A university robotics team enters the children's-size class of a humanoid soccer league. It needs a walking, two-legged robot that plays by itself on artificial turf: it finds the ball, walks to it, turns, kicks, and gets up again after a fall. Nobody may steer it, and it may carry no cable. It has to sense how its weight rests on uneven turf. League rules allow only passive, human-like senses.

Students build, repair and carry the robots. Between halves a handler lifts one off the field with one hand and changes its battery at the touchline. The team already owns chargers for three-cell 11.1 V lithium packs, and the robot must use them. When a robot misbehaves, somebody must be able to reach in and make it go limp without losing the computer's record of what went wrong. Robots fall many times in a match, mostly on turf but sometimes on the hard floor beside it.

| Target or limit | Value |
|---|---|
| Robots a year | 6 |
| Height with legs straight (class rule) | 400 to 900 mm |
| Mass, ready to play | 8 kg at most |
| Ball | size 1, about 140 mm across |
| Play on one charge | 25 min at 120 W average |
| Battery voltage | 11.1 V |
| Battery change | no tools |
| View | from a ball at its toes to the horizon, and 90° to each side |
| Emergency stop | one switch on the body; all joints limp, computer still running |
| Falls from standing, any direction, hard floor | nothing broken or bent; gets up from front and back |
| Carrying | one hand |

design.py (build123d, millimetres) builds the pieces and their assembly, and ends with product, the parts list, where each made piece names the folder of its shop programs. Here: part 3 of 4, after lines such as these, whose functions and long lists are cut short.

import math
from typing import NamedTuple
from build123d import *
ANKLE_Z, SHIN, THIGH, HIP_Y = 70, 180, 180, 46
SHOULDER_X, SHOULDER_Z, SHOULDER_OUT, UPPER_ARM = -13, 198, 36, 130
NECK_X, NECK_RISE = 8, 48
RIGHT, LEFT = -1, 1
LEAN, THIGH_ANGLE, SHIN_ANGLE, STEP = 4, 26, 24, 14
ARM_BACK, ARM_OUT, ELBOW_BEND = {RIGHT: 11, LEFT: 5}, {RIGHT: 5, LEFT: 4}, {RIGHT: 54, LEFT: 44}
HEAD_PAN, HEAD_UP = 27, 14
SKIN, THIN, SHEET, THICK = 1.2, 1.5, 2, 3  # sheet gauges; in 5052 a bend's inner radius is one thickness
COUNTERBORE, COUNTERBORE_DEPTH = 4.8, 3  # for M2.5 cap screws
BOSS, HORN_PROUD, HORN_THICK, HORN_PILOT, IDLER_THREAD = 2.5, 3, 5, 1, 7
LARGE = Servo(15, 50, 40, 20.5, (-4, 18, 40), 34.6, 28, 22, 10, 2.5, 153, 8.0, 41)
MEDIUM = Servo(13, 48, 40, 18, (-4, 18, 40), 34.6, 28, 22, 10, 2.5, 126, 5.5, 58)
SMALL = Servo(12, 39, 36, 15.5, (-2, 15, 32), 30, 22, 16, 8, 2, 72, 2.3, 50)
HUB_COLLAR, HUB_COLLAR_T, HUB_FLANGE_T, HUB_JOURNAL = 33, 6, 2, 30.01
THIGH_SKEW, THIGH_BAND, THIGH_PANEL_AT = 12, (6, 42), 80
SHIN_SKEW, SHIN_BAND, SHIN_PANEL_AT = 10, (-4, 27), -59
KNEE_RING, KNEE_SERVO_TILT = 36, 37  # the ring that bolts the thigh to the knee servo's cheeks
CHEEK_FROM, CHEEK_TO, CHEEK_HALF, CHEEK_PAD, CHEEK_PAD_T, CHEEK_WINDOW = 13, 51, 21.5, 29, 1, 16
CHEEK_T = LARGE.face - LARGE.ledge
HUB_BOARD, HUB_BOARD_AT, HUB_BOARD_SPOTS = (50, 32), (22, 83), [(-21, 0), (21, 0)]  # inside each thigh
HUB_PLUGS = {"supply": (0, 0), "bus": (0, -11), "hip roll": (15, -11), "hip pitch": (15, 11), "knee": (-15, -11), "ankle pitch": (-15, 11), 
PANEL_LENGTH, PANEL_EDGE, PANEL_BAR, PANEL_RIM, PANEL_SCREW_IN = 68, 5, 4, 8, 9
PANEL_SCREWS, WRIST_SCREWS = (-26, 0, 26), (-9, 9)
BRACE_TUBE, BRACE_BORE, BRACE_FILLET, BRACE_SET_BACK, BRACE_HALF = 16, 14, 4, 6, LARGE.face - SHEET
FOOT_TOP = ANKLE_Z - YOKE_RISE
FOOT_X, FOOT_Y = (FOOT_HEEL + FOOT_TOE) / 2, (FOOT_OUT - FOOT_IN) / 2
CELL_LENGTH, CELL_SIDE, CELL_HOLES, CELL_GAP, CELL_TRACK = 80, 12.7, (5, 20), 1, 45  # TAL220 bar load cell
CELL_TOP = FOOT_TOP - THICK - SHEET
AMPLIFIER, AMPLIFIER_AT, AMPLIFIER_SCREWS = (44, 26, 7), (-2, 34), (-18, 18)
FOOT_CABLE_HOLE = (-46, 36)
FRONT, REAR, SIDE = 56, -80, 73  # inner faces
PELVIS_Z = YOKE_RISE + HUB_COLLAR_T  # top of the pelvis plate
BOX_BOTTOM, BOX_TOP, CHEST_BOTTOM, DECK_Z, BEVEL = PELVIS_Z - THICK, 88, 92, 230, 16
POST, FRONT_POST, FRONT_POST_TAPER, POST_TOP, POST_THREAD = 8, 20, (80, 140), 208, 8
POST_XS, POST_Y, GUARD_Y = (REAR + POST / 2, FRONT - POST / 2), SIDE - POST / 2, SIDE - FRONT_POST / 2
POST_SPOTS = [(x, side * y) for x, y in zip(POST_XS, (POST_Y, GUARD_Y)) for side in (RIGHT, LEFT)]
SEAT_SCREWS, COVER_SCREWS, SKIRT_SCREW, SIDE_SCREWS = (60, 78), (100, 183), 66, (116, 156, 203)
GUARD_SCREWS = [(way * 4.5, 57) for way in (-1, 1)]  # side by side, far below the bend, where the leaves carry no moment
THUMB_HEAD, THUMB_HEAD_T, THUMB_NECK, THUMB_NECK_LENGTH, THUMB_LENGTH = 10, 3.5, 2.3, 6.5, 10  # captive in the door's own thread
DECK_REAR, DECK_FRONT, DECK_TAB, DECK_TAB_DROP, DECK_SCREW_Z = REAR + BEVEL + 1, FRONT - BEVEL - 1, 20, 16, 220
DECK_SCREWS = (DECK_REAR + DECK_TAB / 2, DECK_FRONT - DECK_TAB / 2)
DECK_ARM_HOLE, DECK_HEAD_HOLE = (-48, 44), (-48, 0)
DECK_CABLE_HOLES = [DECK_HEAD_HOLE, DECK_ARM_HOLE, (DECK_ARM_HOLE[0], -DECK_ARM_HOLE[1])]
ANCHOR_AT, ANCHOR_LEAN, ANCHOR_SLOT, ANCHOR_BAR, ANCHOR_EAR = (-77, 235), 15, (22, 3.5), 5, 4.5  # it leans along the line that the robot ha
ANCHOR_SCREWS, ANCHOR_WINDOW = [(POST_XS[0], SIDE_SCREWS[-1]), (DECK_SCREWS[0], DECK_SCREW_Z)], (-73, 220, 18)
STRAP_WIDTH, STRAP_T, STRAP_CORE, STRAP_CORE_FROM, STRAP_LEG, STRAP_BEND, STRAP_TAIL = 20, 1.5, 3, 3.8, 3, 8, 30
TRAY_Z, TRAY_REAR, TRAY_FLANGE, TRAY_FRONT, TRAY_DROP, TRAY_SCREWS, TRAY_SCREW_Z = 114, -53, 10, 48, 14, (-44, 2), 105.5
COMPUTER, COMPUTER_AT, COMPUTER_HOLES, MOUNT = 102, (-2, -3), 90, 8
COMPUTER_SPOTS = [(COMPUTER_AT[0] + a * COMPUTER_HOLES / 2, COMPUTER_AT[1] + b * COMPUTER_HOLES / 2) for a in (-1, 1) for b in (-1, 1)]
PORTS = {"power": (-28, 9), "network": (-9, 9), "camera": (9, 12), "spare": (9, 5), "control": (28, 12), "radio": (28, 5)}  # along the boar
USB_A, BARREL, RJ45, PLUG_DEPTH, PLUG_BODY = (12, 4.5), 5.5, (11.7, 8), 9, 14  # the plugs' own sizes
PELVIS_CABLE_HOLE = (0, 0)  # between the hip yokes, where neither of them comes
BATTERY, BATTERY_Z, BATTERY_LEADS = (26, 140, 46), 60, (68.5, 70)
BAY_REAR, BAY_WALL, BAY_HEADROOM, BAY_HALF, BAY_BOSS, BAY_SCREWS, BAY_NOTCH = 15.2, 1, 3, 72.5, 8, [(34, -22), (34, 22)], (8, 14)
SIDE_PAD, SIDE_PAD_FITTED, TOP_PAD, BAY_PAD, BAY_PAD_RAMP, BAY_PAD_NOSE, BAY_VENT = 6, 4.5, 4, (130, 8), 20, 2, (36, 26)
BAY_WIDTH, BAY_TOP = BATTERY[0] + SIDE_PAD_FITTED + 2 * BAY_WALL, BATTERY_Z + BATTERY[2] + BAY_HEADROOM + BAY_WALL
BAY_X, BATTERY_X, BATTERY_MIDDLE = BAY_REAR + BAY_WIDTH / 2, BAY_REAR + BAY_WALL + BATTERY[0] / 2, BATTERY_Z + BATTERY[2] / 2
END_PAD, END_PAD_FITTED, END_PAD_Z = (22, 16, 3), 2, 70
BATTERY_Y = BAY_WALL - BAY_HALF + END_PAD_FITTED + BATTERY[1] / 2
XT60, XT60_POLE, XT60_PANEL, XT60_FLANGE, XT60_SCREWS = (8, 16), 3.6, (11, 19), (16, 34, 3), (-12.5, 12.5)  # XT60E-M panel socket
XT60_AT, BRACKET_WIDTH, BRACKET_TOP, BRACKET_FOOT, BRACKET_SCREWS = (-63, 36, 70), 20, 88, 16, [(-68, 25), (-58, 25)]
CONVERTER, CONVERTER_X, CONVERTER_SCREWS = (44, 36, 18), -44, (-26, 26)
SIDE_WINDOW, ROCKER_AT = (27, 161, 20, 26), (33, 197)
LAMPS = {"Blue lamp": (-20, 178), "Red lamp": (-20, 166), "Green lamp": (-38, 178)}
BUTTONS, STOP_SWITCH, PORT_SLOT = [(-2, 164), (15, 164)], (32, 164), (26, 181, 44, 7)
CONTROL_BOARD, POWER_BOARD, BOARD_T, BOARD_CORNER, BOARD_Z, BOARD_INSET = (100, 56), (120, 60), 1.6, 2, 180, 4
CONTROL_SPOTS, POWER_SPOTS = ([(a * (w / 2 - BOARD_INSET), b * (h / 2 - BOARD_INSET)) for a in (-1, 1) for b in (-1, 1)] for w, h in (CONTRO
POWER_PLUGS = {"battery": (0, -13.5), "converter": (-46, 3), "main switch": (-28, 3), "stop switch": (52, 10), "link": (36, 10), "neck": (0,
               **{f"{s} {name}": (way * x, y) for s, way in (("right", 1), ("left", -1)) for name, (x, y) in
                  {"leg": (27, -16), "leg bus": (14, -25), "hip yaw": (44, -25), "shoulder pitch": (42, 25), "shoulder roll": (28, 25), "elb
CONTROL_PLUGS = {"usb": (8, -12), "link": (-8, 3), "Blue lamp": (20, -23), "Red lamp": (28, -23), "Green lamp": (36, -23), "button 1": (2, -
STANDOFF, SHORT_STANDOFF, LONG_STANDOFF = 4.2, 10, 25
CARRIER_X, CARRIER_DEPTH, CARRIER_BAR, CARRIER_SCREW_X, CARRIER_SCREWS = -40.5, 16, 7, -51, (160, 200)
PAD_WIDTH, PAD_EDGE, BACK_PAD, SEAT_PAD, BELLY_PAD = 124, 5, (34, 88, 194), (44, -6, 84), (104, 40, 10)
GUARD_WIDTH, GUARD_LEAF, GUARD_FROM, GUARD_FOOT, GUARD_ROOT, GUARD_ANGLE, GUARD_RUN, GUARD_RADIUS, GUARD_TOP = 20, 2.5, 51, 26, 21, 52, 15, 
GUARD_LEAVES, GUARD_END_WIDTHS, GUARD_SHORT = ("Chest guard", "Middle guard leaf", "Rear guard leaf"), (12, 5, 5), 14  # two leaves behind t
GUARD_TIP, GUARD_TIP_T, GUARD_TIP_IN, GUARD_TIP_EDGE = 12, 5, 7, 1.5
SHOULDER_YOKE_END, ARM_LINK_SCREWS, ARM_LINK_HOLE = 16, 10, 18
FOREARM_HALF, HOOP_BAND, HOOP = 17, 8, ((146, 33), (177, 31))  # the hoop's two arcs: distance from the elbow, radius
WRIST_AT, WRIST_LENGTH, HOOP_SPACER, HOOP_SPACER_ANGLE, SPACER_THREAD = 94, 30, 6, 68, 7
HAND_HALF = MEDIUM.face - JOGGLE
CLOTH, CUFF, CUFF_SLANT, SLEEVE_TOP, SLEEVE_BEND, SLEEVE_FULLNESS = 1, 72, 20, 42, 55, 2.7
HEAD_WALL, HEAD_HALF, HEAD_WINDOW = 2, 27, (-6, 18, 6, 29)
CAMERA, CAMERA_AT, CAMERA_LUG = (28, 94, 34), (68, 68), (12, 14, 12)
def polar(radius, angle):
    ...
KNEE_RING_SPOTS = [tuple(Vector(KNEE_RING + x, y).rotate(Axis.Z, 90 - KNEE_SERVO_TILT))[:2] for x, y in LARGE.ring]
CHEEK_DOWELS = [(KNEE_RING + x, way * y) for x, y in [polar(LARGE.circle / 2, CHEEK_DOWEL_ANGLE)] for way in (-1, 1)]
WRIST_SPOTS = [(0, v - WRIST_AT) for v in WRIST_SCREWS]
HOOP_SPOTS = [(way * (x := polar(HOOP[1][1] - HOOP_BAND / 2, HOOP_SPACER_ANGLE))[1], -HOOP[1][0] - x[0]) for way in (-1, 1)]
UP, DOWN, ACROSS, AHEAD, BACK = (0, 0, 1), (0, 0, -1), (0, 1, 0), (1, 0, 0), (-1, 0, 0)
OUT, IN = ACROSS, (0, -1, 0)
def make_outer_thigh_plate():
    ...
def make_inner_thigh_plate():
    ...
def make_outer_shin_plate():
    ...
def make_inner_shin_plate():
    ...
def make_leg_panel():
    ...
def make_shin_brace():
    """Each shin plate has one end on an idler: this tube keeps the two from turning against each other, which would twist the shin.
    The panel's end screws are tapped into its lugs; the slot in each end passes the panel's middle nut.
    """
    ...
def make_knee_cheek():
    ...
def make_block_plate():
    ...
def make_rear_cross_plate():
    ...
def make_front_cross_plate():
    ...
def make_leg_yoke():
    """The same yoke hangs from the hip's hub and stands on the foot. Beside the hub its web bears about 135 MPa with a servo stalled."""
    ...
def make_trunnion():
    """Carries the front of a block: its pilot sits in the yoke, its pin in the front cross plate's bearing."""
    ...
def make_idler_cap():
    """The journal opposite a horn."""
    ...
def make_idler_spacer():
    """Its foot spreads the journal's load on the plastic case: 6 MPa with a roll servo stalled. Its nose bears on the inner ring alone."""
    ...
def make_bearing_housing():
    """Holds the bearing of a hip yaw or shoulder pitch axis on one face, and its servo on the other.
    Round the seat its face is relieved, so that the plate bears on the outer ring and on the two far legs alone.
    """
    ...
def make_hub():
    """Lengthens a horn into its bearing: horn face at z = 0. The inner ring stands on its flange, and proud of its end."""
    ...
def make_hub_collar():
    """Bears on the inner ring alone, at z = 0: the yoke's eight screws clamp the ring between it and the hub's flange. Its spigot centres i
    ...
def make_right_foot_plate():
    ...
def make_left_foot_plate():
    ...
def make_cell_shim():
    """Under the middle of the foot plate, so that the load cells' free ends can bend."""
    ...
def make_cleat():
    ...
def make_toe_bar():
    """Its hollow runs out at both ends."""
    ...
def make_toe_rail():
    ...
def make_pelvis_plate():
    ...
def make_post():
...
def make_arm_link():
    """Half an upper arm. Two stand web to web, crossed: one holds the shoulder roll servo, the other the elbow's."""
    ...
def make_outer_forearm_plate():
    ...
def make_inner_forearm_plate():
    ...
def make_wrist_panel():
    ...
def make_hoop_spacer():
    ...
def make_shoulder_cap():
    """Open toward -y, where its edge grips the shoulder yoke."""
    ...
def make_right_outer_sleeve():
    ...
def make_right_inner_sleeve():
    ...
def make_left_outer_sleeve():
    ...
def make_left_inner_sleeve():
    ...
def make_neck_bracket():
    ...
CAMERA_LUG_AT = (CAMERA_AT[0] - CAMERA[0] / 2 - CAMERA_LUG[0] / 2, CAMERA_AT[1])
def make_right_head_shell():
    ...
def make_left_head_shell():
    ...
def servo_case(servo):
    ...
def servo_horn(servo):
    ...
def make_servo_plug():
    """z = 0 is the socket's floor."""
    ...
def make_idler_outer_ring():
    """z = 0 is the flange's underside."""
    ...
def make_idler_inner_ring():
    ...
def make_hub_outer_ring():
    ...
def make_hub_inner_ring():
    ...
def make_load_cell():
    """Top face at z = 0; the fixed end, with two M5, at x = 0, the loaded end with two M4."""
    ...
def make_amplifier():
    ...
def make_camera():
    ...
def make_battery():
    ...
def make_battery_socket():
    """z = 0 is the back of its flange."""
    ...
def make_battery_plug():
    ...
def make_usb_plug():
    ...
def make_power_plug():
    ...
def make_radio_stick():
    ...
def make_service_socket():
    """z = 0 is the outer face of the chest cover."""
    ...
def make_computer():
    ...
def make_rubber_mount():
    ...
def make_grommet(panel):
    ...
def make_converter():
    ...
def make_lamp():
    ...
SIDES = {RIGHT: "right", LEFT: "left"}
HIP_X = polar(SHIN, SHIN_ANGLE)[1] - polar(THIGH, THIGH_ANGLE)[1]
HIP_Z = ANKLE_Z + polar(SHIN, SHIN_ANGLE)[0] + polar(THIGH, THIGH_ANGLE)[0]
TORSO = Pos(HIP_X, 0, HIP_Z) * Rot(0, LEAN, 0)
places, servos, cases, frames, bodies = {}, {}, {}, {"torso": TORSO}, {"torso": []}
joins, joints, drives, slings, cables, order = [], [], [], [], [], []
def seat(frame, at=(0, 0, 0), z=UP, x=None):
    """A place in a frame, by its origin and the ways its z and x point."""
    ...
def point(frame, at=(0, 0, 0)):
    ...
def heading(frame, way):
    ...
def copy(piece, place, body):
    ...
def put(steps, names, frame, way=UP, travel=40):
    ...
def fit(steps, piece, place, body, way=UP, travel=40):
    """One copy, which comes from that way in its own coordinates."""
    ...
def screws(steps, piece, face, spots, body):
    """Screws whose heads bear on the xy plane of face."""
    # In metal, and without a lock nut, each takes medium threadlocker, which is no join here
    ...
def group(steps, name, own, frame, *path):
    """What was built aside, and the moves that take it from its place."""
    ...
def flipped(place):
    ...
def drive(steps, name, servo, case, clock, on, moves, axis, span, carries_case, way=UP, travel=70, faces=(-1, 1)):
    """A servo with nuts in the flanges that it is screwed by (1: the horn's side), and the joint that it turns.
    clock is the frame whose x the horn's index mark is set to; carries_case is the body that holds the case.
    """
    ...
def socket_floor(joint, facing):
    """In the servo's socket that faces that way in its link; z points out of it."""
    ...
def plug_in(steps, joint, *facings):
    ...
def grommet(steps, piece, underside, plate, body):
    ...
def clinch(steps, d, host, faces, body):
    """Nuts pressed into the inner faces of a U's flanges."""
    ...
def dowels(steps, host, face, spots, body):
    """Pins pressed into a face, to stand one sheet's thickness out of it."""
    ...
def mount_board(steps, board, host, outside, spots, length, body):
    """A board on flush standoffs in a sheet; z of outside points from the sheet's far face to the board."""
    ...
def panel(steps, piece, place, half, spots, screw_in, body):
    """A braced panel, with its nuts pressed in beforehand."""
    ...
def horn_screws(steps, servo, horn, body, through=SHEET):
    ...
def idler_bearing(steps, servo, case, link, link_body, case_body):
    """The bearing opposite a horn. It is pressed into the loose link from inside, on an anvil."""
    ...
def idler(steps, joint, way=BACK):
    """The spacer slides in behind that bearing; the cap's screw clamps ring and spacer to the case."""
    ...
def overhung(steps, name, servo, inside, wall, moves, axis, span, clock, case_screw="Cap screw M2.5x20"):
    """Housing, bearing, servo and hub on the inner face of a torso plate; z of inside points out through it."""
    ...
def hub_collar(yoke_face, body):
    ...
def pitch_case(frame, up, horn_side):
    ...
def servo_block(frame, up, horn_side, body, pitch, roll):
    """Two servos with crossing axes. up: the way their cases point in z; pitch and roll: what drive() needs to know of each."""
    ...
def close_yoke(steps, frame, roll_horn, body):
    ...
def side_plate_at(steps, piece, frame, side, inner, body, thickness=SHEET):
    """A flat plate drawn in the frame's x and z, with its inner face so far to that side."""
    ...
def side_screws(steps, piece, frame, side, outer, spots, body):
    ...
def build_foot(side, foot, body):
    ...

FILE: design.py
def build_leg(side):
    """From the hip block to the foot, built aside."""
    s = SIDES[side]
    yoke, hip_block, thigh, shin, ankle_block, foot = (f"{s} {link}" for link in ("hip yoke", "hip block", "thigh", "shin", "ankle block", "foot"))
    ankle_x = STEP if side == LEFT else 0
    slope = math.degrees(math.atan2(ankle_x - HIP_X, HIP_Z - ANKLE_Z))
    fold = math.degrees(math.acos(math.hypot(ankle_x - HIP_X, HIP_Z - ANKLE_Z) / (THIGH + SHIN)))
    forward, back = fold + slope, fold - slope
    hip, ankle = TORSO * Pos(0, side * HIP_Y, 0), Pos(ankle_x, side * HIP_Y, ANKLE_Z)
    knee = Pos(*point(Pos(hip.position) * Rot(0, -forward, 0), (0, 0, -THIGH)))
    upper, lower = knee * Rot(0, -forward - THIGH_SKEW, 0), knee * Rot(0, back + SHIN_SKEW, 0)
    frames.update({hip_block: hip, thigh: upper, shin: lower, ankle_block: ankle, foot: ankle * Pos(0, 0, -ANKLE_Z)})
    flexed, outer = forward + LEAN, LARGE.face + SHEET
    clock = Rot(0, 0, 90)

    steps, hip_horn, hip_roll_horn = servo_block(hip, -1, side, hip_block, (f"{s} hip pitch", upper, hip_block, thigh, [0, -1, 0], (-30 - flexed, 110 - flexed)),
                                                 (f"{s} hip roll", hip * clock, yoke, hip_block, heading(hip, (side, 0, 0)), (-15, 45)))
    side_plate_at(steps, "Outer thigh plate", upper, side, LARGE.face, thigh)
    horn_screws(steps, LARGE, hip_horn, thigh)
    own, case = [], seat(upper * Rot(0, KNEE_SERVO_TILT, 0), z=(0, side, 0), x=UP)
    knee_horn = drive(own, f"{s} knee", LARGE, case, lower, thigh, shin, [0, 1, 0], (-2 * fold, 140 - 2 * fold), thigh)
    for way in (-1, 1):
        cheek = seat(upper * Rot(0, KNEE_SERVO_TILT, 0), (0, way * LARGE.ledge, 0), (0, way, 0), UP)
        pinned = []
        dowels(pinned, fit(pinned, "Knee cheek", cheek, thigh), cheek * Pos(0, 0, CHEEK_T), CHEEK_DOWELS, thigh)
        group(own, f"{s} knee {SIDES[way]} cheek", pinned, cheek, (0, 0, 40))
        screws(own, "Cap screw M2.5x6", cheek * Pos(0, 0, CHEEK_T - CHEEK_PAD_T - COUNTERBORE_DEPTH), LARGE.spots, thigh)
    group(steps, f"{s} knee", own, upper, (0, -side * 70, 0))
    side_screws(steps, "Cap screw M2.5x6", upper, side, outer, KNEE_RING_SPOTS, thigh)
    own = []
    plate = side_plate_at(own, "Inner thigh plate", upper, -side, LARGE.face, thigh)
    idler_bearing(own, LARGE, pitch_case(hip, -1, side), plate, thigh, hip_block)
    under_board = seat(upper, (HUB_BOARD_AT[0], -side * outer, HUB_BOARD_AT[1]), (0, side, 0), (0, 0, side))
    frames[f"{s} hub board"] = mount_board(own, "Leg hub board", plate, under_board, HUB_BOARD_SPOTS, SHORT_STANDOFF, thigh)
    group(steps, f"{s} inner thigh plate", own, upper, (0, -side * 40, 0))
    side_screws(steps, "Cap screw M2.5x6", upper, -side, outer, KNEE_RING_SPOTS, thigh)
    idler(steps, f"{s} hip pitch")
    panel(steps, "Leg panel", seat(upper, (THIGH_BAND[1], 0, THIGH_PANEL_AT), BACK), LARGE.face, PANEL_SCREWS, PANEL_SCREW_IN, thigh)
    for way in (side, -side):
        side_screws(steps, "Black screw M2.5x6", upper, way, outer, [(THIGH_BAND[1] - PANEL_SCREW_IN, THIGH_PANEL_AT + v) for v in PANEL_SCREWS], thigh)

    own, (low, middle, high) = [], [(SHIN_BAND[1] - PANEL_SCREW_IN, SHIN_PANEL_AT + v) for v in PANEL_SCREWS]
    idler_bearing(own, LARGE, pitch_case(ankle, 1, -side), side_plate_at(own, "Outer shin plate", lower, side, LARGE.face, shin), shin, ankle_block)
    group(steps, f"{s} outer shin plate", own, lower, (0, side * 40, 0))
    horn_screws(steps, LARGE, knee_horn, shin)
    own, ankle_horn, ankle_roll_horn = servo_block(ankle, 1, -side, ankle_block, (f"{s} ankle pitch", lower, shin, ankle_block, [0, -1, 0], (-70 - back, 70 - back)),
                                                   (f"{s} ankle roll", clock, ankle_block, foot, [side, 0, 0], (-35, 35)))
    group(steps, ankle_block, own, ankle, (0, -side * 70, 0))
    idler(steps, f"{s} ankle pitch")
    panel(steps, "Leg panel", seat(lower, (SHIN_BAND[1], 0, SHIN_PANEL_AT), BACK), LARGE.face, PANEL_SCREWS[1:2], PANEL_SCREW_IN, shin)
    fit(steps, "Shin brace", seat(lower, (middle[0] - BRACE_SET_BACK, 0, SHIN_PANEL_AT), ACROSS), shin, BACK)
    side_screws(steps, "Black screw M2.5x6", lower, side, outer, [middle], shin)
    side_screws(steps, "Black screw M2.5x8", lower, side, outer, [low, high], shin)
    own = []
    idler_bearing(own, LARGE, case, side_plate_at(own, "Inner shin plate", lower, -side, LARGE.face, shin), shin, thigh)
    group(steps, f"{s} inner shin plate", own, lower, (0, -side * 40, 0))
    horn_screws(steps, LARGE, ankle_horn, shin)
    side_screws(steps, "Black screw M2.5x6", lower, -side, outer, [middle], shin)
    side_screws(steps, "Black screw M2.5x8", lower, -side, outer, [low, high], shin)
    idler(steps, f"{s} knee", (0, side, 0))

    group(steps, foot, build_foot(side, frames[foot], foot), ankle, (-HORN_PILOT - 0.2, 0, 0), (0, 0, -80))
    close_yoke(steps, ankle, ankle_roll_horn, foot)
    for joint, facings in {"hip roll": [(0, -side, 0)], "hip pitch": [AHEAD], "knee": [BACK], "ankle pitch": [AHEAD], "ankle roll": [(0, side, 0), (0, -side, 0)]}.items():
        plug_in(steps, f"{s} {joint}", *facings)
    group(order, f"{s} leg", steps, hip, (HORN_PILOT + 0.2, 0, 0), (0, 0, -80))
    close_yoke(order, hip, hip_roll_horn, yoke)


def shoulder_frame(side):
    return TORSO * Pos(SHOULDER_X, side * (SIDE + HUB_COLLAR_T + SHOULDER_OUT), SHOULDER_Z) * Rot(0, ARM_BACK[side], 0)


def build_arm(side, hub_face):
    s = SIDES[side]
    shoulder, upper_arm, forearm = f"{s} shoulder", f"{s} upper arm", f"{s} forearm"
    pivot, bend = shoulder_frame(side), ELBOW_BEND[side]
    upper = pivot * Rot(side * ARM_OUT[side], 0, 0)
    elbow = upper * Pos(0, 0, -UPPER_ARM)
    lower = elbow * Rot(0, -bend, 0)
    frames.update({shoulder: pivot, upper_arm: upper, forearm: lower})
    own, roll_case, elbow_case = [], seat(upper, z=AHEAD, x=DOWN), seat(elbow, z=(0, side, 0), x=UP)
    idler_bearing(own, MEDIUM, roll_case, fit(own, "Shoulder yoke", hub_face, shoulder), shoulder, upper_arm)
    hub_collar(hub_face, shoulder)
    group(order, f"{s} shoulder yoke", own, hub_face, (0, 0, 40))
    screws(order, "Cap screw M2.5x20", hub_face * Pos(0, 0, THICK), MEDIUM.ring, shoulder)

    steps, middle = [], upper * Pos(0, 0, -UPPER_ARM / 2)
    fit(steps, "Arm link", middle, upper_arm)
    fit(steps, "Arm link", seat(middle, z=(0, 0, -1), x=ACROSS), upper_arm)
    spots = [(x * ARM_LINK_SCREWS, y * ARM_LINK_SCREWS) for x in (-1, 1) for y in (-1, 1)]
    screws(steps, "Cap screw M3x8", middle * Pos(0, 0, THIN), spots, upper_arm)
    put(steps, [copy("Lock nut M3", flipped(middle) * Pos(x, y, THIN), upper_arm) for x, y in spots], middle, (0, 0, -1), 10)
    roll_horn = drive(steps, f"{s} shoulder roll", MEDIUM, roll_case, pivot * Rot(0, 0, 90), shoulder, upper_arm, heading(pivot, (side, 0, 0)), (-ARM_OUT[side], 100 - ARM_OUT[side]), upper_arm, BACK)
    for face in (roll_case, flipped(roll_case)):
        screws(steps, "Button screw M2.5x6", face * Pos(0, 0, MEDIUM.ledge + THIN), MEDIUM.spots, upper_arm)
    elbow_horn = drive(steps, f"{s} elbow", MEDIUM, elbow_case, lower, upper_arm, forearm, heading(upper, (0, -1, 0)), (-bend, 140 - bend), upper_arm, BACK)
    for face in (elbow_case, flipped(elbow_case)):
        screws(steps, "Button screw M2.5x6", face * Pos(0, 0, MEDIUM.ledge + THIN), MEDIUM.spots, upper_arm)
    fit(steps, "Outer forearm plate", seat(lower, (0, side * MEDIUM.face, 0), (0, side, 0), (-side, 0, 0)), forearm)
    horn_screws(steps, MEDIUM, elbow_horn, forearm)
    panel(steps, "Wrist panel", seat(lower, (FOREARM_HALF, 0, -WRIST_AT), (-1, 0, 0)), HAND_HALF, WRIST_SCREWS, FOREARM_HALF, forearm)
    side_screws(steps, "Black screw M2.5x6", lower, side, HAND_HALF + SHEET, WRIST_SPOTS, forearm)
    for x, z in HOOP_SPOTS:
        fit(steps, "Hoop spacer", seat(lower, (x, 0, z), (0, -side, 0)), forearm)
        side_screws(steps, "Cap screw M2.5x6", lower, side, HAND_HALF + SHEET, [(x, z)], forearm)
    own, inner = [], seat(lower, (0, -side * MEDIUM.face, 0), (0, -side, 0), (side, 0, 0))
    idler_bearing(own, MEDIUM, elbow_case, fit(own, "Inner forearm plate", inner, forearm), forearm, upper_arm)
    group(steps, f"{s} inner forearm plate", own, inner, (0, 0, 40))
    side_screws(steps, "Black screw M2.5x6", lower, -side, HAND_HALF + SHEET, WRIST_SPOTS, forearm)
    side_screws(steps, "Cap screw M2.5x6", lower, -side, HAND_HALF + SHEET, HOOP_SPOTS, forearm)
    idler(steps, f"{s} elbow")
    plug_in(steps, f"{s} shoulder roll", (0, -side, 0))
    plug_in(steps, f"{s} elbow", BACK)
    group(order, f"{s} arm", steps, pivot, (-HORN_PILOT - 0.2, 0, 0), (0, side * 80, 0))
    horn_screws(order, MEDIUM, roll_horn, shoulder, THICK)
    idler(order, f"{s} shoulder roll")
    panels = [copy(f"{s.title()} {which} sleeve", lower * Rot(0, CUFF_SLANT, 0), upper_arm) for which in ("outer", "inner")]
    # The three pieces are sewn first and pulled on over the hand; they grip by their own stretch
    put(order, panels[:1], upper, (0, side, 0), 60)
    put(order, panels[1:], upper, (0, -side, 0), 5)
    cap = fit(order, "Shoulder cap", upper * Rot(0, 0, 0 if side == LEFT else 180), upper_arm, travel=80)
    joins.extend([[*panels, "sew"], *([cap, panel, "sew"] for panel in panels)])
    slings.extend([[cap, shoulder, upper_arm], *([panel, upper_arm, forearm] for panel in panels)])


def inside_flanges(spots, gauge):
    return [seat(TORSO, (x, side * (SIDE - gauge), z), (0, -side, 0)) for x, z in spots for side in SIDES]


def build_pelvis():
    body, floor = "torso", TORSO * Pos(0, 0, PELVIS_Z)
    underside = flipped(floor) * Pos(0, 0, THICK)
    pelvis = fit(order, "Pelvis plate", floor * Pos(0, 0, -THICK), body)
    grommet(order, "Plate grommet", floor * Pos(*PELVIS_CABLE_HOLE, -THICK), pelvis, body)
    for x, y in POST_SPOTS:
        own, side, (piece, width) = [], math.copysign(1, y), ("Front post", FRONT_POST) if x > 0 else ("Post", POST)
        bar = fit(own, piece, seat(floor, (x + side * POST / 2, y, 0), (-side, 0, 0), UP) if x > 0 else floor * Pos(x, y), body)
        joins.append([fit(own, piece + " bush", seat(TORSO, (x, side * (SIDE - width), SKIRT_SCREW), (0, side, 0)), body, DOWN, width), bar, "press"])
        group(order, bar.lower(), own, floor, (0, 0, 40))
        screws(order, "Cap screw M3x10", underside, [(x, -y)], body)
    for side, s in SIDES.items():
        hub_face = overhung(order, f"{s} hip yaw", LARGE, seat(floor, (0, side * HIP_Y, 0), DOWN, BACK), THICK, f"{s} hip yoke", heading(TORSO, (0, 0, side)), (-45, 45), TORSO,
                            "Button screw M2.5x20")  # low heads, as the hip yoke swings under them
        plug_in(order, f"{s} hip yaw", (0, -side, 0))
        hub_collar(hub_face, f"{s} hip yoke")
        fit(order, "Leg yoke", hub_face, f"{s} hip yoke")
        screws(order, "Cap screw M2.5x20", hub_face * Pos(0, 0, THICK), LARGE.ring, f"{s} hip yoke")
    fit(order, "Converter", floor * Pos(CONVERTER_X, 0, 0), body)
    screws(order, "Button screw M3x5", floor * Pos(CONVERTER_X, 0, SHEET), [(x, 0) for x in CONVERTER_SCREWS], body)

    own, frames["battery socket"] = [], seat(TORSO, XT60_AT, ACROSS)
    mouth = frames["battery socket"]
    clinch(own, 3, fit(own, "Socket bracket", floor, body), [flipped(mouth) * Pos(0, v, SHEET) for v in XT60_SCREWS], body)
    group(order, "socket bracket", own, floor, (0, 0, 60))
    screws(order, "Button screw M3x5", floor * Pos(0, 0, SHEET), BRACKET_SCREWS, body)
    fit(order, "Battery socket", mouth, body, travel=15)
    screws(order, "Button screw M3x8", mouth * Pos(0, 0, XT60_FLANGE[2]), [(0, v) for v in XT60_SCREWS], body)

    own = []
    box = fit(own, "Battery box", TORSO, body)
    for x, y in BAY_SCREWS:
        joins.append([fit(own, "Heat-set insert M3", flipped(floor * Pos(x, y)), body, travel=6), box, "press"])
    joins.append([fit(own, "Battery end pad", seat(TORSO, (BATTERY_X, BAY_WALL - BAY_HALF, END_PAD_Z), ACROSS), body, travel=150), box, "glue"])
    for way in (-1, 1):
        wall = TORSO * Pos(BAY_REAR + BAY_WIDTH - BAY_WALL, 0, BATTERY_MIDDLE + way * (BAY_VENT[1] + BAY_PAD[1]) / 2)
        joins.append([fit(own, "Battery side pad", wall, body, ACROSS, 150), box, "glue"])
    joins.append([fit(own, "Battery top pad", seat(TORSO, (BATTERY_X, 0, BAY_TOP - BAY_WALL), BACK, UP), body, ACROSS, 150), box, "glue"])
    group(order, "battery box", own, floor, (0, 0, 80))
    screws(order, "Button screw M3x8", underside, BAY_SCREWS, body)


def hang_strap():
    """The strap is threaded through its anchors at the bench; sewn to its core, it closes round their bars."""
    own, body = [], "torso"
    fold = ANCHOR_SLOT[1] / 2 + math.sqrt(STRAP_CORE ** 2 - THIN ** 2) / 2
    place = TORSO * Pos(ANCHOR_AT[0], 0, ANCHOR_AT[1]) * Rot(0, -ANCHOR_LEAN, 0) * Pos(0, 0, fold) * Rot(0, 0, 90)
    for side in SIDES:
        side_plate_at(own, "Strap anchor", TORSO, side, SIDE + SHEET, body, THIN)
    core, strap = fit(own, "Strap core", place, body), copy("Carry strap", place, body)
    own.append({"put": [strap], "in_place": "threaded"})
    joins.append([strap, core, "sew"])
    group(order, "carry strap", own, TORSO, (0, 0, 60))
    for side in SIDES:
        for screw, spot in zip(("Button screw M3x10", "Button screw M3x8"), ANCHOR_SCREWS):
            side_screws(order, screw, TORSO, side, SIDE + SHEET + THIN, [spot], body)


def build_cage():
    """Tray, sides with their shoulder servos, power board and deck."""
    own, body, tray = [], "torso", TORSO * Pos(0, 0, TRAY_Z)
    tray_spots, carrier_spots = [(x, TRAY_SCREW_Z) for x in TRAY_SCREWS], [(CARRIER_SCREW_X, z) for z in CARRIER_SCREWS]
    clinch(own, 3, fit(own, "Tray", tray, body), inside_flanges(tray_spots, THIN), body)
    for x, y in COMPUTER_SPOTS:
        fit(own, "Rubber mount", tray * Pos(x, y), body)
        screws(own, "Button screw M3x5", flipped(tray) * Pos(0, 0, THIN), [(x, -y)], body)
    frames["computer"] = tray * Pos(*COMPUTER_AT, MOUNT) * Rot(0, 0, -90)
    fit(own, "Computer", frames["computer"], body)
    screws(own, "Button screw M3x5", tray * Pos(0, 0, MOUNT + BOARD_T), COMPUTER_SPOTS, body)
    group(order, "computer tray", own, tray, (0, 0, 140))

    hubs = {}
    for side, s in SIDES.items():
        own = []
        plate = side_plate_at(own, f"{s.title()} side plate", TORSO, side, SIDE, body)
        hubs[side] = overhung(own, f"{s} shoulder pitch", MEDIUM, seat(TORSO, (SHOULDER_X, side * SIDE, SHOULDER_Z), (0, side, 0), DOWN), SHEET, f"{s} shoulder",
                              [0, -1, 0], (ARM_BACK[side] - 170, ARM_BACK[side] + 170), shoulder_frame(side))
        plug_in(own, f"{s} shoulder pitch", BACK)
        if side == RIGHT:
            joins.append([fit(own, "Main switch", seat(TORSO, (ROCKER_AT[0], -SIDE - SHEET, ROCKER_AT[1]), (0, -1, 0), UP), body, travel=20), plate, "press"])  # its own clips snap behind the plate
        group(order, f"{s} side", own, TORSO, (0, side * 70, 0))
        side_screws(order, "Button screw M3x8", TORSO, side, SIDE + SHEET, [(x, z) for x in POST_XS for z in SIDE_SCREWS if (x, z) not in ANCHOR_SCREWS], body)
        side_screws(order, "Button screw M3x6", TORSO, side, SIDE + SHEET, tray_spots, body)
    side_plate_at(order, "Skirt", TORSO, RIGHT, SIDE, body, SKIN)
    side_screws(order, "Button screw M3x10", TORSO, RIGHT, SIDE + SKIN, [(x, SKIRT_SCREW) for x in POST_XS], body)

    own, place = [], seat(TORSO, (CARRIER_X, 0, BOARD_Z), BACK, (0, -1, 0))
    carrier = fit(own, "Board carrier", place, body)
    clinch(own, 3, carrier, inside_flanges(carrier_spots, THIN), body)
    frames["Power board"] = mount_board(own, "Power board", carrier, place, POWER_SPOTS, SHORT_STANDOFF, body)
    group(order, "power board", own, TORSO, (0, 0, 90))
    for side in SIDES:
        side_screws(order, "Button screw M3x6", TORSO, side, SIDE + SHEET, carrier_spots, body)

    own, deck = [], TORSO * Pos(0, 0, DECK_Z)
    plate = fit(own, "Deck", deck, body)
    clinch(own, 3, plate, inside_flanges([(x, DECK_SCREW_Z) for x in DECK_SCREWS], SHEET), body)
    for x, y in DECK_CABLE_HOLES:
        grommet(own, "Deck grommet", deck * Pos(x, y, -SHEET), plate, body)
    neck = deck * Pos(NECK_X, 0, SMALL.face - SMALL.ledge - SHEET) * Rot(0, 0, HEAD_PAN)
    case = seat(deck, (NECK_X, 0, -SHEET - SMALL.ledge), UP, BACK)
    pan_horn = drive(own, "neck pan", SMALL, case, neck, body, "neck", heading(TORSO, UP), (-120 - HEAD_PAN, 120 - HEAD_PAN), body, DOWN, faces=[1])
    screws(own, "Cap screw M2x6", case * Pos(0, 0, SMALL.ledge + SHEET), SMALL.spots, body)
    plug_in(own, "neck pan", IN, OUT)
    group(order, "deck", own, deck, (0, 0, 60))
    for side in SIDES:
        side_screws(order, "Button screw M3x6", TORSO, side, SIDE + SHEET, [(DECK_SCREWS[1], DECK_SCREW_Z)], body)
    hang_strap()
    return hubs, neck, pan_horn


def port_frame(name):
    return seat(frames["computer"], (-COMPUTER / 2, *PORTS[name]), BACK, (0, -1, 0))


def close_torso():
    """The chest's leads are plugged in through the port window and the open back; the back cover goes on after them."""
    body, front, back = "torso", TORSO * Pos(FRONT, 0, 0), TORSO * Pos(REAR, 0, 0) * Rot(0, 0, 180)
    own = []
    cover = fit(own, "Chest cover", front, body)
    for lamp, (y, z) in LAMPS.items():
        joins.append([fit(own, lamp, seat(front, (-1, y, z), AHEAD), body, DOWN, 12), cover, "glue"])
    for switch, (y, z) in (*(("Button", at) for at in BUTTONS), ("Stop switch", STOP_SWITCH)):
        fit(own, switch, seat(front, (0, y, z), AHEAD, UP), body, DOWN, 20)
        fit(own, switch + " nut", seat(front, (SKIN, y, z), AHEAD, UP), body, travel=20)
    joins.append([fit(own, "Service socket", seat(front, (SKIN, *PORT_SLOT[:2]), AHEAD), body, travel=20), cover, "press"])  # its own clips snap behind the cover
    frames["Control board"] = mount_board(own, "Control board", cover, seat(front, (SKIN, 0, BOARD_Z), BACK, (0, -1, 0)), CONTROL_SPOTS, LONG_STANDOFF, body)
    group(order, "chest cover", own, front, (60, 0, 0))
    screws(order, "Button screw M3x8", seat(front, (SKIN, 0, 0), AHEAD), [(side * POST_Y, z) for side in SIDES for z in COVER_SCREWS], body)
    for name, piece in (("radio", "Radio stick"), ("power", "Power plug"), ("camera", "USB plug"), ("control", "USB plug")):
        joins.append([fit(order, piece, port_frame(name), body, travel=45), "Computer-1", "press"])  # held by the socket's springs

    for piece, heights, pad_piece, (thick, bottom, _) in (("Seat plate", SEAT_SCREWS, "Seat pad", SEAT_PAD), ("Back cover", COVER_SCREWS, "Back pad", BACK_PAD)):
        own = []
        plate = fit(own, piece, back, body)
        joins.append([fit(own, pad_piece, back * Pos(THIN + thick / 2, 0, bottom), body, AHEAD), plate, "glue"])
        group(order, piece.lower(), own, back, (60, 0, 0))
        screws(order, "Button screw M3x8", seat(back, (THIN, 0, 0), AHEAD), [(side * POST_Y, z) for side in SIDES for z in heights], body)

    plate = fit(order, "Belly plate", seat(front, z=AHEAD), body)
    joins.append([fit(order, "Belly pad", seat(front, (SKIN, 0, (BOX_BOTTOM + BOX_TOP) / 2), AHEAD), body), plate, "glue"])
    for side in SIDES:
        guard = front * Pos(SKIN, side * GUARD_Y, 0)
        for leaf in reversed(GUARD_LEAVES):
            fit(order, leaf, guard, body, AHEAD)
        screws(order, "Button screw M4x16", seat(guard, (GUARD_PACK, 0, 0), AHEAD), GUARD_SCREWS, body)
        tip = seat(guard, (GUARD_END.X, 0, GUARD_TIP_Z), AHEAD)
        fit(order, "Guard tip", tip, body)
        screws(order, "Button screw M3x12", tip * Pos(0, 0, GUARD_TIP_T), [(0, 0)], body)
        fit(order, "Lock nut M3", flipped(tip) * Pos(0, 0, GUARD_LEAF), body, travel=8)


def load_battery():
    """Pack in, plug in, door on. For a change on the pitch the left arm is swung back out of the way."""
    own, body = [], "torso"
    pack = fit(own, "Battery", TORSO * Pos(BATTERY_X, BATTERY_Y, BATTERY_Z), body)
    joins.append([fit(own, "Pull strap", seat(TORSO, (BATTERY_X, BATTERY_Y + BATTERY[1] / 2, BATTERY_Z + BATTERY[2]), UP, ACROSS), body), pack, "glue"])
    group(order, "battery", own, TORSO, (0, 150, 0))
    joins.append([fit(order, "Battery plug", frames["battery socket"] * Pos(0, 0, 1), body), "Battery socket-1", "press"])  # held by its contacts
    own = []
    door = side_plate_at(own, "Battery door", TORSO, LEFT, SIDE, body, THIN)
    joins.append([fit(own, "Battery end pad", seat(TORSO, (BATTERY_X, SIDE, END_PAD_Z), (0, -1, 0)), body, travel=10), door, "glue"])
    group(order, "battery door", own, TORSO, (0, 20, 0))
    put(order, [copy("Thumb screw", seat(TORSO, (x, SIDE + THIN, SKIRT_SCREW), ACROSS), body) for x in POST_XS], TORSO, ACROSS, THUMB_LENGTH + 2)


def build_head(neck, pan_horn):
    own, head = [], neck * Pos(0, 0, NECK_RISE) * Rot(0, -HEAD_UP, 0)
    frames.update({"neck": neck, "head": head})
    steps, case = [], seat(head, z=(0, -1, 0), x=UP)
    idler_bearing(own, SMALL, case, fit(own, "Neck bracket", neck * Rot(0, 0, -90), "neck"), "neck", "head")
    group(order, "neck bracket", own, neck, (0, 0, 40))
    horn_screws(order, SMALL, pan_horn, "neck")
    horn = drive(steps, "head tilt", SMALL, case, neck, "neck", "head", heading(neck, ACROSS), (HEAD_UP - 30, HEAD_UP + 80), "head")
    plug_in(steps, "head tilt", AHEAD)
    for side, s in SIDES.items():
        fit(steps, f"{s.title()} head shell", head, "head", (0, side, 0), 60)
        side_screws(steps, "Cap screw M2x6", head, side, SMALL.ledge + HEAD_WALL, [(y, x) for x, y in SMALL.spots], "head")
        if side == RIGHT:
            fit(steps, "Camera", head * Pos(CAMERA_AT[0], 0, CAMERA_AT[1]), "head", ACROSS, 90)
        side_screws(steps, "Cap screw M3x10", head, side, CAMERA_LUG[1] / 2 + 5, [CAMERA_LUG_AT], "head")
    group(order, "head", steps, neck, (0, HORN_PILOT + 0.2, 0), (0, 0, 60))
    horn_screws(order, SMALL, horn, "neck")
    idler(order, "head tilt")


# ================================================================ leads
TRUNK, POWER, USB, BUS, FLAT, WIRE = 5, 4, 3.5, 3, 1.6, 1.2  # FLAT: a servo's four wires side by side
LANE = (LARGE.width / 2 + LARGE.face) / 2  # midway between a roll servo's side and the plate that passes it
ARCH_TOP, ARCH_YS, ARCH_BEND = DECK_Z + 37, (31, 114), 16  # of the arm leads' loop over each shoulder


def lead(d, *marks, finish="black rubber"):
    # Each lead is drawn as one round cable, without its plug at the board and the tie at each point of its way
    cables.append({"d": d, "finish": finish, "through": list(marks)})


def via(body, at, way, side=LEFT):
    """A point of a lead and its heading there. On the right side y is mirrored, so that it counts outward."""
    (x, y, z), (a, b, c) = at, way
    return [body, point(frames[body], (x, side * y, z)), heading(frames[body], Vector(a, side * b, c).normalized())]


def coil(body, at, radius, side, quarters=4):
    """A loose turn behind a leg panel, which pays out as a joint moves. It begins downward, on the outer side."""
    turns = enumerate(polar(1, -90 * k) for k in range(quarters + 1))
    return [via(body, (at[0] + 2.5 * k, at[1] + radius * y, at[2] + radius * up), (0.1, up, -y), side) for k, (y, up) in turns]


def socket(joint, facing, way):
    """The contacts of the plug in that socket of a servo; the lead runs out (1) or in (-1)."""
    floor = socket_floor(joint, facing)
    return [servos[joint][2], point(floor, (0, 0, 1)), heading(floor, (0, 0, way))]


def plug(board, name, way, dx=0):
    x, y = {"Power board": POWER_PLUGS, "Control board": CONTROL_PLUGS}[board][name]
    return ["torso", point(frames[board], (x + dx, y, BOARD_T + 3)), heading(TORSO, way)]


def hub_plug(side, name, way):
    x, y = HUB_PLUGS[name]
    board = frames[f"{SIDES[side]} hub board"]
    return [f"{SIDES[side]} thigh", point(board, (side * x, y, BOARD_T + 3)), heading(board, (0, 0, way))]


def port(name):
    """Into the top of an angled plug."""
    return ["torso", point(port_frame(name), (0, 2, PLUG_BODY - 6)), heading(TORSO, DOWN)]

def wire_leg(side):
    s, t = SIDES[side], "torso"
    hip, thigh, shin, ankle, foot = (f"{s} {link}" for link in ("hip block", "thigh", "shin", "ankle block", "foot"))
    inward, outward = (0, -side, 0), (0, side, 0)

    def by(body, at, way):
        return via(body, at, way, side)

    lead(BUS, plug("Power board", f"{s} hip yaw", BACK), by(t, (-66, 43, 144), (0, -0.2, -1)), by(t, (-58, 22, 102), (0.3, -0.3, -1)), by(t, (-42, 19, 78), (1, 0, -0.3)), socket(f"{s} hip yaw", inward, -1))
    lead(TRUNK, plug("Power board", f"{s} leg", DOWN), by(t, (-56, 27, 144), DOWN), by(t, (-59, 14, 110), (0, -0.3, -1)), by(t, (-38, 7, 86), (1, -0.1, -0.2)), by(t, (2, 3, 58), DOWN), by(t, (2, 3, 20), DOWN),
         by(hip, (-22, -39, -50), (-0.3, 0.1, -1)), by(hip, (-12, -36, -92), (0.7, 0.2, -0.5)), by(thigh, (-12, -12, 83), OUT), by(thigh, (-12, 2, 83), OUT), by(thigh, (5, 19, 83), AHEAD), by(thigh, (22, 2, 83), IN), hub_plug(side, "supply", -1))
    lead(FLAT, plug("Power board", f"{s} leg bus", BACK), by(t, (-62, 13, 146), DOWN), by(t, (-59, 9, 110), (0, -0.2, -1)), by(t, (-38, 7, 82), (1, -0.1, -0.2)), by(t, (-2, 3, 58), DOWN), by(t, (-2, 3, 20), DOWN),
         by(hip, (-26, -39, -50), (-0.3, 0.1, -1)), by(hip, (-19, -32, -97), (0.7, 0.5, -0.5)), by(thigh, (-8, -10, 79), (0.3, 1, 0)), by(thigh, (3, 1, 81), (1, 0, 0.2)), hub_plug(side, "bus", -1))
    lead(FLAT, socket(f"{s} hip roll", inward, 1), by(hip, (-49, -23, -38), DOWN), by(hip, (-42, -18, -58), (0.6, 0.5, -0.6)), by(thigh, (-6, 10, 124), (0.5, 0.5, -0.7)),
         *coil(thigh, (2, 10, 101), 10, side, 5), hub_plug(side, "hip roll", -1))
    # A pitch servo's rear socket is walled in by the roll servo: its lead takes the front one, and the notch in the cross plate
    lead(FLAT, socket(f"{s} hip pitch", AHEAD, 1), by(hip, (23, 3, -38), DOWN), by(hip, (24, 3, -48), (0.4, 0.6, -1)), *coil(thigh, (16, 10, 103), 10, side, 9), hub_plug(side, "hip pitch", -1))
    lead(FLAT, hub_plug(side, "knee", 1), by(thigh, (6, -2, 62), (-0.6, 0.2, -0.8)), by(thigh, (-3, 3, 45), (-0.3, 0, -1)), socket(f"{s} knee", BACK, -1))
    # At the ankle all three lie flat between the roll servo's sides and the shin plates, which pass them as the foot is pointed
    lead(FLAT, hub_plug(side, "ankle pitch", 1), by(thigh, (22, -2, 62), (-1, 0, -0.4)), by(thigh, (-12, -6, 42), (-0.7, -0.3, -0.8)), by(thigh, (-25, -14, 14), (-0.2, 0, -1)), by(shin, (-3, -19, -38), (0.3, 0, -1)),
         *coil(shin, (0, 9, -82), 13, -side), by(shin, (6, -LANE, -98), DOWN), by(ankle, (1, -13, 61), (0.1, 0.8, -1)), by(ankle, (15, -3, 54), AHEAD), by(ankle, (23, -3, 38), DOWN), socket(f"{s} ankle pitch", AHEAD, -1))
    lead(FLAT, hub_plug(side, "ankle roll", 1), by(thigh, (26, 4, 74), (-0.8, 0.6, -0.8)), by(thigh, (2, 13, 56), (-0.7, 0, -0.7)), by(thigh, (-22, 15, 18), (-0.4, 0, -1)), *coil(shin, (-9, 11, -46), 10, side),
         by(shin, (-1, -4, -89), (-0.2, 0.4, -1)), by(ankle, (-80, 20, 35), (0.3, 0.9, -1)), by(ankle, (-72, LANE, 29), AHEAD), by(ankle, (-58, LANE, 29), AHEAD), socket(f"{s} ankle roll", outward, -1))
    x, y = FOOT_CABLE_HOLE
    lead(FLAT, socket(f"{s} ankle roll", inward, 1), by(ankle, (-49, -LANE, 20), DOWN), by(ankle, (-44, -LANE, -8), (0.4, 0, -1)), by(ankle, (-22, -11, -24), (0.1, 1, -0.4)), by(foot, (x, y - 12, FOOT_TOP + 8), (-0.3, 1, 0.1)),
         by(foot, (x, y, FOOT_TOP - 1), DOWN), by(foot, (x + 9, y, FOOT_TOP - 9), AHEAD), by(foot, (AMPLIFIER_AT[0] - AMPLIFIER[0] / 2, y, FOOT_TOP - 8), AHEAD))
    for track in (-1, 1):
        for end in (-1, 1):
            y, z = side * FOOT_Y + track * (CELL_TRACK - CELL_SIDE / 2), CELL_TOP - 4
            lead(WIRE, via(foot, (FOOT_X + end * 14, y, z), (0, -track, 0)), via(foot, (AMPLIFIER_AT[0] + end * 14, side * AMPLIFIER_AT[1] + track * AMPLIFIER[1] / 2, z + 1), (0, -track, 0)))


def wire_arm(side):
    s, t = SIDES[side], "torso"
    arm, (x, y) = f"{s} upper arm", DECK_ARM_HOLE

    def by(body, at, way):
        return via(body, at, way, side)

    def over_shoulder(k):
        """Up through the deck, in an untied arch that pays out as the arm swings back and is raised, and down inside the yoke."""
        (inner, outer), top, flank = ARCH_YS, ARCH_TOP + 2 * k, ARCH_TOP - ARCH_BEND
        return [by(t, (x - 3, y - 2.5 * k, DECK_Z - 1), (0.4, -0.2, 1)), by(t, (x + 6 - 2 * k, inner - 2 * k, flank), (0.2, 0, 1)), by(t, (x + 14 - 2 * k, inner + ARCH_BEND, top), (0.3, 1, 0)),
                by(t, (x + 30 - 2 * k, outer - ARCH_BEND, top), (0.3, 1, 0)), by(t, (x + 37 - 2 * k, outer + 2 * k, flank), (0.2, 0, -1)), by(t, (x + 39 - 3 * k, outer - ARCH_BEND, DECK_Z + 3), (0, -1, -0.8)),
                by(arm, (-3 * k, -27, 16), DOWN), by(arm, (-3 * k, -23.3, -19), DOWN)]

    lead(BUS, plug("Power board", f"{s} shoulder pitch", BACK), by(t, (-66, 50, 212), (0, 0.8, 0.8)), by(t, (-52, 56, 221), AHEAD), by(t, (-37, 52, 208), (0, -0.2, -1)), by(t, (-37, 46, 180), DOWN), socket(f"{s} shoulder pitch", BACK, -1))
    lead(BUS, plug("Power board", f"{s} shoulder roll", BACK), by(t, (-66, 36, 211), (0, 0.8, 0.7)), *over_shoulder(-1), socket(f"{s} shoulder roll", (0, -side, 0), -1))
    lead(BUS, plug("Power board", f"{s} elbow", BACK), by(t, (-66, 22, 211), (0, 1, 0.6)), *over_shoulder(1), by(arm, (-3, -23.3, -44), DOWN), by(arm, (-2, -13, -55), OUT), by(arm, (-2, -2, -65), DOWN),
         by(arm, (-13, 0, -75), BACK), by(arm, (-24.5, 3, -89), DOWN), socket(f"{s} elbow", BACK, -1))


def wire_head():
    t, (x, y) = "torso", DECK_HEAD_HOLE
    lead(BUS, plug("Power board", "neck", BACK), via(t, (-66, -7, 212), (0, -0.8, 0.8)), via(t, (-53, -17, 221), (1, -0.4, 0)), via(t, (-27, -23, 216), AHEAD), socket("neck pan", IN, -1))
    lead(BUS, socket("neck pan", OUT, 1), via(t, (-26, 23, 215.5), BACK), via(t, (-43, 13, 218), (-0.5, -1, 0.4)), via(t, (x - 2, y + 2, DECK_Z + 1), (-0.2, -0.2, 1)), via("head", (-52, -8, 45), (0.1, 0, 1)), via("head", (-30, -6, 92), (0.8, 0, 0.6)),
         via("head", (-3, -6, 84), (0.4, 0, -1)), via("head", (9, -5, 57), (0.6, 0, -1)), via("head", (23, -3, 35), DOWN), socket("head tilt", AHEAD, -1))
    lead(USB, via("head", (CAMERA_AT[0] - CAMERA[0] / 2, 3, CAMERA_AT[1] + 10), BACK), via("head", (40, 3, 76.5), (-1, 0, -0.15)), via("head", (24, 4, 73), BACK), via("head", (5, 4, 82), (-0.5, 0, 1)), via("head", (-18, 4, 106), BACK),
         via("head", (-42, 4, 78), (-0.3, 0, -1)), via(t, (x, y - 2, DECK_Z + 20), DOWN), via(t, (x + 5, y - 2, DECK_Z - 1), (0.35, 0, -1)), via(t, (-37.7, 0, 208), DOWN), via(t, (-37, 2, 185), (0.1, 0.1, -1)),
         via(t, (-8, 16, 150), (0.8, 0.6, -0.3)), via(t, (6, 43, 147), (0.1, 1, 0)), port("camera"))


def wire_torso():
    t, power, control = "torso", "Power board", "Control board"
    (x, y, z), (lead_y, lead_z) = XT60_AT, BATTERY_LEADS
    for pole, finish in ((XT60_POLE, "red rubber"), (-XT60_POLE, "black rubber")):
        lead(POWER, via(t, (BATTERY_X - BATTERY[0] / 2, lead_y, lead_z + pole), BACK), via(t, (x + 14, lead_y + 0.5, z + pole), BACK), via(t, (x, y + 2 * PLUG_DEPTH + 1, z + pole), IN), finish=finish)
        lead(POWER, via(t, (x, y - PLUG_DEPTH, z + pole), IN), via(t, (x - 2, pole + 6, z + 19), UP), via(t, (x - 1, pole, 122), UP), via(t, (-56, pole, 148), UP), plug(power, "battery", UP, -pole), finish=finish)
    top = PELVIS_Z + CONVERTER[2]
    lead(BUS, plug(power, "converter", BACK), via(t, (-72, 48, 168), DOWN), via(t, (-73, 16, 120), (0, -0.8, -1)), via(t, (-60, -12, top + 14), (0.2, -0.1, -1)), via(t, (-58, -12, top), DOWN))
    lead(BUS, via(t, (-50, 14, top), UP), via(t, (-56, 30, 104), (-0.1, 0.6, 1)), via(t, (-57, 53, 132), (0.2, 0.3, 1)), via(t, (-42, 56, 144), AHEAD), port("power"))
    # The chest's leads have 60 mm of slack, so that the cover comes away before they are unplugged
    lead(USB, plug(control, "usb", BACK), via(t, (2, -8, 168), BACK), via(t, (-15, -6, 156), (0, 0.3, -1)), via(t, (-2, 4, 144), (1, 0.6, 0)), via(t, (24, 40, 148), (0.2, 1, 0)), port("control"))
    lead(BUS, plug(power, "link", BACK), via(t, (-74, -36, 174), DOWN), via(t, (-54, -22, 143), (1, 0.3, 0)), via(t, (-6, -16, 144), AHEAD), via(t, (8, -12, 154), (0, 0.3, 1)), via(t, (-5, 0, 162), (-1, 0.3, 0)),
         via(t, (-18, 7, 173), (0, 0.2, 1)), via(t, (-6, 8, 185), AHEAD), plug(control, "link", AHEAD))
    lead(FLAT, via(t, (FRONT - 10, 24, PORT_SLOT[1] - PORT_SLOT[3] / 2), DOWN), via(t, (46, 24, 150), DOWN), via(t, (48, 0, 143), IN), via(t, (48, -28, 137), DOWN), via(t, (46, -6, 131), OUT),
         via(t, (44, 8, TRAY_Z + MOUNT + BOARD_T), DOWN))
    for pole in (-1, 1):
        lead(WIRE, via(t, (FRONT - 14, STOP_SWITCH[0], STOP_SWITCH[1] + 2 * pole), ACROSS), via(t, (40, 40 + pole, 154), DOWN), via(t, (28, 24, 143 + pole), (-0.6, -1, 0)), via(t, (22, -36, 143 + pole), (-0.6, -1, 0)),
             via(t, (-46, -52, 143 + pole), BACK), via(t, (-68, -52 - pole, 170), UP), plug(power, "stop switch", AHEAD, 1.25 * pole))
        lead(2, via(t, (ROCKER_AT[0], -SIDE + 14, ROCKER_AT[1] + 3.5 * pole), ACROSS), via(t, (23, -51, 195 + 2 * pole), (-1, 0, -0.5)), via(t, (13, -52 + pole, 160), (0, 0.1, -1)),
             via(t, (4, -26, 143 + pole), (-0.5, 1, 0)), via(t, (-48, 22, 143 + pole), (-1, 0.3, 0)), via(t, (-74, 28 - 2 * pole, 168), UP), plug(power, "main switch", AHEAD, 1.5 * pole))
    # Lamps and buttons are wired round the control board's lower edge, each to its own plug
    edge = BOARD_Z - CONTROL_BOARD[1] / 2
    panel_parts = [(name, y, z, 5) for name, (y, z) in LAMPS.items()] + [(f"button {k}", y, z, 15) for k, (y, z) in enumerate(BUTTONS, 1)]
    for name, y, z, depth in panel_parts:
        for leg in (-1, 1):
            to = leg - CONTROL_PLUGS[name][0]
            start = (FRONT - depth, y + 1.25 * leg, z) if name in LAMPS else (FRONT - depth, y, z + 2 * leg)
            lead(WIRE, via(t, start, BACK), via(t, (FRONT - depth - 5, (y + to + leg) / 2, z - 8), DOWN), via(t, (FRONT - 26, to, edge - 4), BACK), via(t, (FRONT - 34, to, edge + 0.5), UP), plug(control, name, AHEAD, -leg))


def leg_pose(side, hip=0, knee=0, roll=0, yaw=0, toe=0):
    """The ankle keeps the sole level, but for toe."""
    s = SIDES[side]
    return {f"{s} hip pitch": hip, f"{s} knee": knee, f"{s} ankle pitch": knee - hip + toe, f"{s} hip roll": roll, f"{s} ankle roll": -roll, f"{s} hip yaw": yaw}


def arm_pose(side, swing=0, out=0, elbow=0):
    s = SIDES[side]
    return {f"{s} shoulder pitch": swing, f"{s} shoulder roll": out, f"{s} elbow": elbow}


def beat(seconds, *poses, pan=-HEAD_PAN, tilt=45):
    rest = leg_pose(RIGHT) | leg_pose(LEFT) | arm_pose(RIGHT) | arm_pose(LEFT)
    return {"move": rest | {joint: angle for pose in poses for joint, angle in pose.items()} | {"neck pan": pan, "head tilt": tilt}, "seconds": seconds}


SHOW = [beat(0.7, pan=-100, tilt=20), beat(0.8, pan=45, tilt=35),
        beat(0.5, leg_pose(LEFT, 28, 42, 5, 12), arm_pose(RIGHT, 35, 6, 15), arm_pose(LEFT, -25, 6)), beat(0.4, tilt=55),
        beat(0.5, leg_pose(RIGHT, 28, 42, 5, 12), arm_pose(LEFT, 35, 6, 15), arm_pose(RIGHT, -25, 6)), beat(0.4, tilt=65),
        beat(0.8, leg_pose(RIGHT, -14, 62, 6, toe=-45), arm_pose(RIGHT, 50, 30, 35), arm_pose(LEFT, -35, 35), tilt=70),
        beat(0.4, leg_pose(RIGHT, 38, -22, 6, 6, 35), arm_pose(RIGHT, -45, 35), arm_pose(LEFT, 60, 30, 40), tilt=45),
        beat(0.5, leg_pose(RIGHT, 24, 36, 3), arm_pose(RIGHT, 0, 20), arm_pose(LEFT, 20, 20), tilt=15),
        beat(0.7, arm_pose(RIGHT, 150, 25, -20), arm_pose(LEFT, 145, 25, -10), tilt=0), beat(0.8, pan=0, tilt=0)]


def build_robot():
    build_pelvis()
    for side in SIDES:
        build_leg(side)
    hubs, neck, pan_horn = build_cage()
    close_torso()
    load_battery()
    build_head(neck, pan_horn)
    for side in SIDES:
        build_arm(side, hubs[side])
    wire_torso()
    wire_head()
    for side in SIDES:
        wire_leg(side)
        wire_arm(side)


def copies(piece, shape):
    return [place * shape for place in places[piece]]


if __name__ == "__main__":
    build_robot()
    assembly = Compound(children=[
        *copies("Pelvis plate", make_pelvis_plate()),  # Pelvis plate
        *copies("Post", make_post()),  # Post
        *copies("Front post", make_front_post()),  # Front post
        *copies("Right side plate", make_right_side_plate()),  # Right side plate
        *copies("Left side plate", make_left_side_plate()),  # Left side plate
        *copies("Skirt", make_skirt()),  # Skirt
        *copies("Deck", make_deck()),  # Deck
        *copies("Tray", make_tray()),  # Tray
        *copies("Chest cover", make_chest_cover()),  # Chest cover
        *copies("Back cover", make_back_cover()),  # Back cover
        *copies("Seat plate", make_seat_plate()),  # Seat plate
        *copies("Board carrier", make_board_carrier()),  # Board carrier
        *copies("Belly plate", make_belly_plate()),  # Belly plate
        *copies("Carry strap", make_carry_strap()),  # Carry strap
        *copies("Strap core", make_strap_core()),  # Strap core
        *copies("Strap anchor", make_strap_anchor()),  # Strap anchor
        *copies("Battery door", make_battery_door()),  # Battery door
        *copies("Battery box", make_battery_box()),  # Battery box
        *copies("Pull strap", make_pull_strap()),  # Pull strap
        *copies("Socket bracket", make_socket_bracket()),  # Socket bracket
        *copies("Battery end pad", make_battery_end_pad()),  # Battery end pad
        *copies("Battery side pad", make_battery_side_pad()),  # Battery side pad
        *copies("Battery top pad", make_battery_top_pad()),  # Battery top pad
        *copies("Chest guard", make_chest_guard()),  # Chest guard
        *copies("Middle guard leaf", make_middle_guard_leaf()),  # Middle guard leaf
        *copies("Rear guard leaf", make_rear_guard_leaf()),  # Rear guard leaf
        *copies("Guard tip", make_guard_tip()),  # Guard tip
        *copies("Back pad", make_back_pad()),  # Back pad
        *copies("Seat pad", make_seat_pad()),  # Seat pad
        *copies("Belly pad", make_belly_pad()),  # Belly pad
        *copies("Power board", make_power_board()),  # Power board
        *copies("Control board", make_control_board()),  # Control board
        *copies("Leg hub board", make_leg_hub_board()),  # Leg hub board
        *copies("Bearing housing", make_bearing_housing()),  # Bearing housing
        *copies("Hub", make_hub()),  # Hub
        *copies("Hub collar", make_hub_collar()),  # Hub collar
        *copies("Leg yoke", make_leg_yoke()),  # Leg yoke
        *copies("Trunnion", make_trunnion()),  # Trunnion
        *copies("Idler cap", make_idler_cap()),  # Idler cap
        *copies("Idler spacer", make_idler_spacer()),  # Idler spacer
        *copies("Block plate", make_block_plate()),  # Block plate
        *copies("Rear cross plate", make_rear_cross_plate()),  # Rear cross plate
        *copies("Front cross plate", make_front_cross_plate()),  # Front cross plate
        *copies("Outer thigh plate", make_outer_thigh_plate()),  # Outer thigh plate
        *copies("Inner thigh plate", make_inner_thigh_plate()),  # Inner thigh plate
        *copies("Outer shin plate", make_outer_shin_plate()),  # Outer shin plate
        *copies("Inner shin plate", make_inner_shin_plate()),  # Inner shin plate
        *copies("Leg panel", make_leg_panel()),  # Leg panel
        *copies("Shin brace", make_shin_brace()),  # Shin brace
        *copies("Knee cheek", make_knee_cheek()),  # Knee cheek
        *copies("Right foot plate", make_right_foot_plate()),  # Right foot plate
        *copies("Left foot plate", make_left_foot_plate()),  # Left foot plate
        *copies("Cell shim", make_cell_shim()),  # Cell shim
        *copies("Cleat", make_cleat()),  # Cleat
        *copies("Toe bar", make_toe_bar()),  # Toe bar
        *copies("Toe rail", make_toe_rail()),  # Toe rail
        *copies("Shoulder yoke", make_shoulder_yoke()),  # Shoulder yoke
        *copies("Arm link", make_arm_link()),  # Arm link
        *copies("Outer forearm plate", make_outer_forearm_plate()),  # Outer forearm plate
        *copies("Inner forearm plate", make_inner_forearm_plate()),  # Inner forearm plate
        *copies("Wrist panel", make_wrist_panel()),  # Wrist panel
        *copies("Hoop spacer", make_hoop_spacer()),  # Hoop spacer
        *copies("Right outer sleeve", make_right_outer_sleeve()),  # Right outer sleeve
        *copies("Right inner sleeve", make_right_inner_sleeve()),  # Right inner sleeve
        *copies("Left outer sleeve", make_left_outer_sleeve()),  # Left outer sleeve
        *copies("Left inner sleeve", make_left_inner_sleeve()),  # Left inner sleeve
        *copies("Shoulder cap", make_shoulder_cap()),  # Shoulder cap
        *copies("Neck bracket", make_neck_bracket()),  # Neck bracket
        *copies("Right head shell", make_right_head_shell()),  # Right head shell
        *copies("Left head shell", make_left_head_shell()),  # Left head shell
        *copies("Leg servo case", servo_case(LARGE)),  # Leg servo case
        *copies("Leg servo horn", servo_horn(LARGE)),  # Leg servo horn
        *copies("Arm servo case", servo_case(MEDIUM)),  # Arm servo case
        *copies("Arm servo horn", servo_horn(MEDIUM)),  # Arm servo horn
        *copies("Neck servo case", servo_case(SMALL)),  # Neck servo case
        *copies("Neck servo horn", servo_horn(SMALL)),  # Neck servo horn
        *copies("Servo plug", make_servo_plug()),  # Servo plug
        *copies("Idler bearing outer ring", make_idler_outer_ring()),  # Idler bearing outer ring
        *copies("Idler bearing inner ring", make_idler_inner_ring()),  # Idler bearing inner ring
        *copies("Hub bearing outer ring", make_hub_outer_ring()),  # Hub bearing outer ring
        *copies("Hub bearing inner ring", make_hub_inner_ring()),  # Hub bearing inner ring
        *copies("Load cell", make_load_cell()),  # Load cell
        *copies("Load cell amplifier", make_amplifier()),  # Load cell amplifier
        *copies("Camera", make_camera()),  # Camera
        *copies("Battery", make_battery()),  # Battery
        *copies("Battery plug", make_battery_plug()),  # Battery plug
        *copies("Battery socket", make_battery_socket()),  # Battery socket
        *copies("Computer", make_computer()),  # Computer
        *copies("USB plug", make_usb_plug()),  # USB plug
        *copies("Power plug", make_power_plug()),  # Power plug
        *copies("Radio stick", make_radio_stick()),  # Radio stick
        *copies("Service socket", make_service_socket()),  # Service socket
        *copies("Rubber mount", make_rubber_mount()),  # Rubber mount
        *copies("Deck grommet", make_grommet(SHEET)),  # Deck grommet
        *copies("Plate grommet", make_grommet(THICK)),  # Plate grommet
        *copies("Converter", make_converter()),  # Converter
        *copies("Blue lamp", make_lamp()),  # Blue lamp
        *copies("Red lamp", make_lamp()),  # Red lamp
        *copies("Green lamp", make_lamp()),  # Green lamp
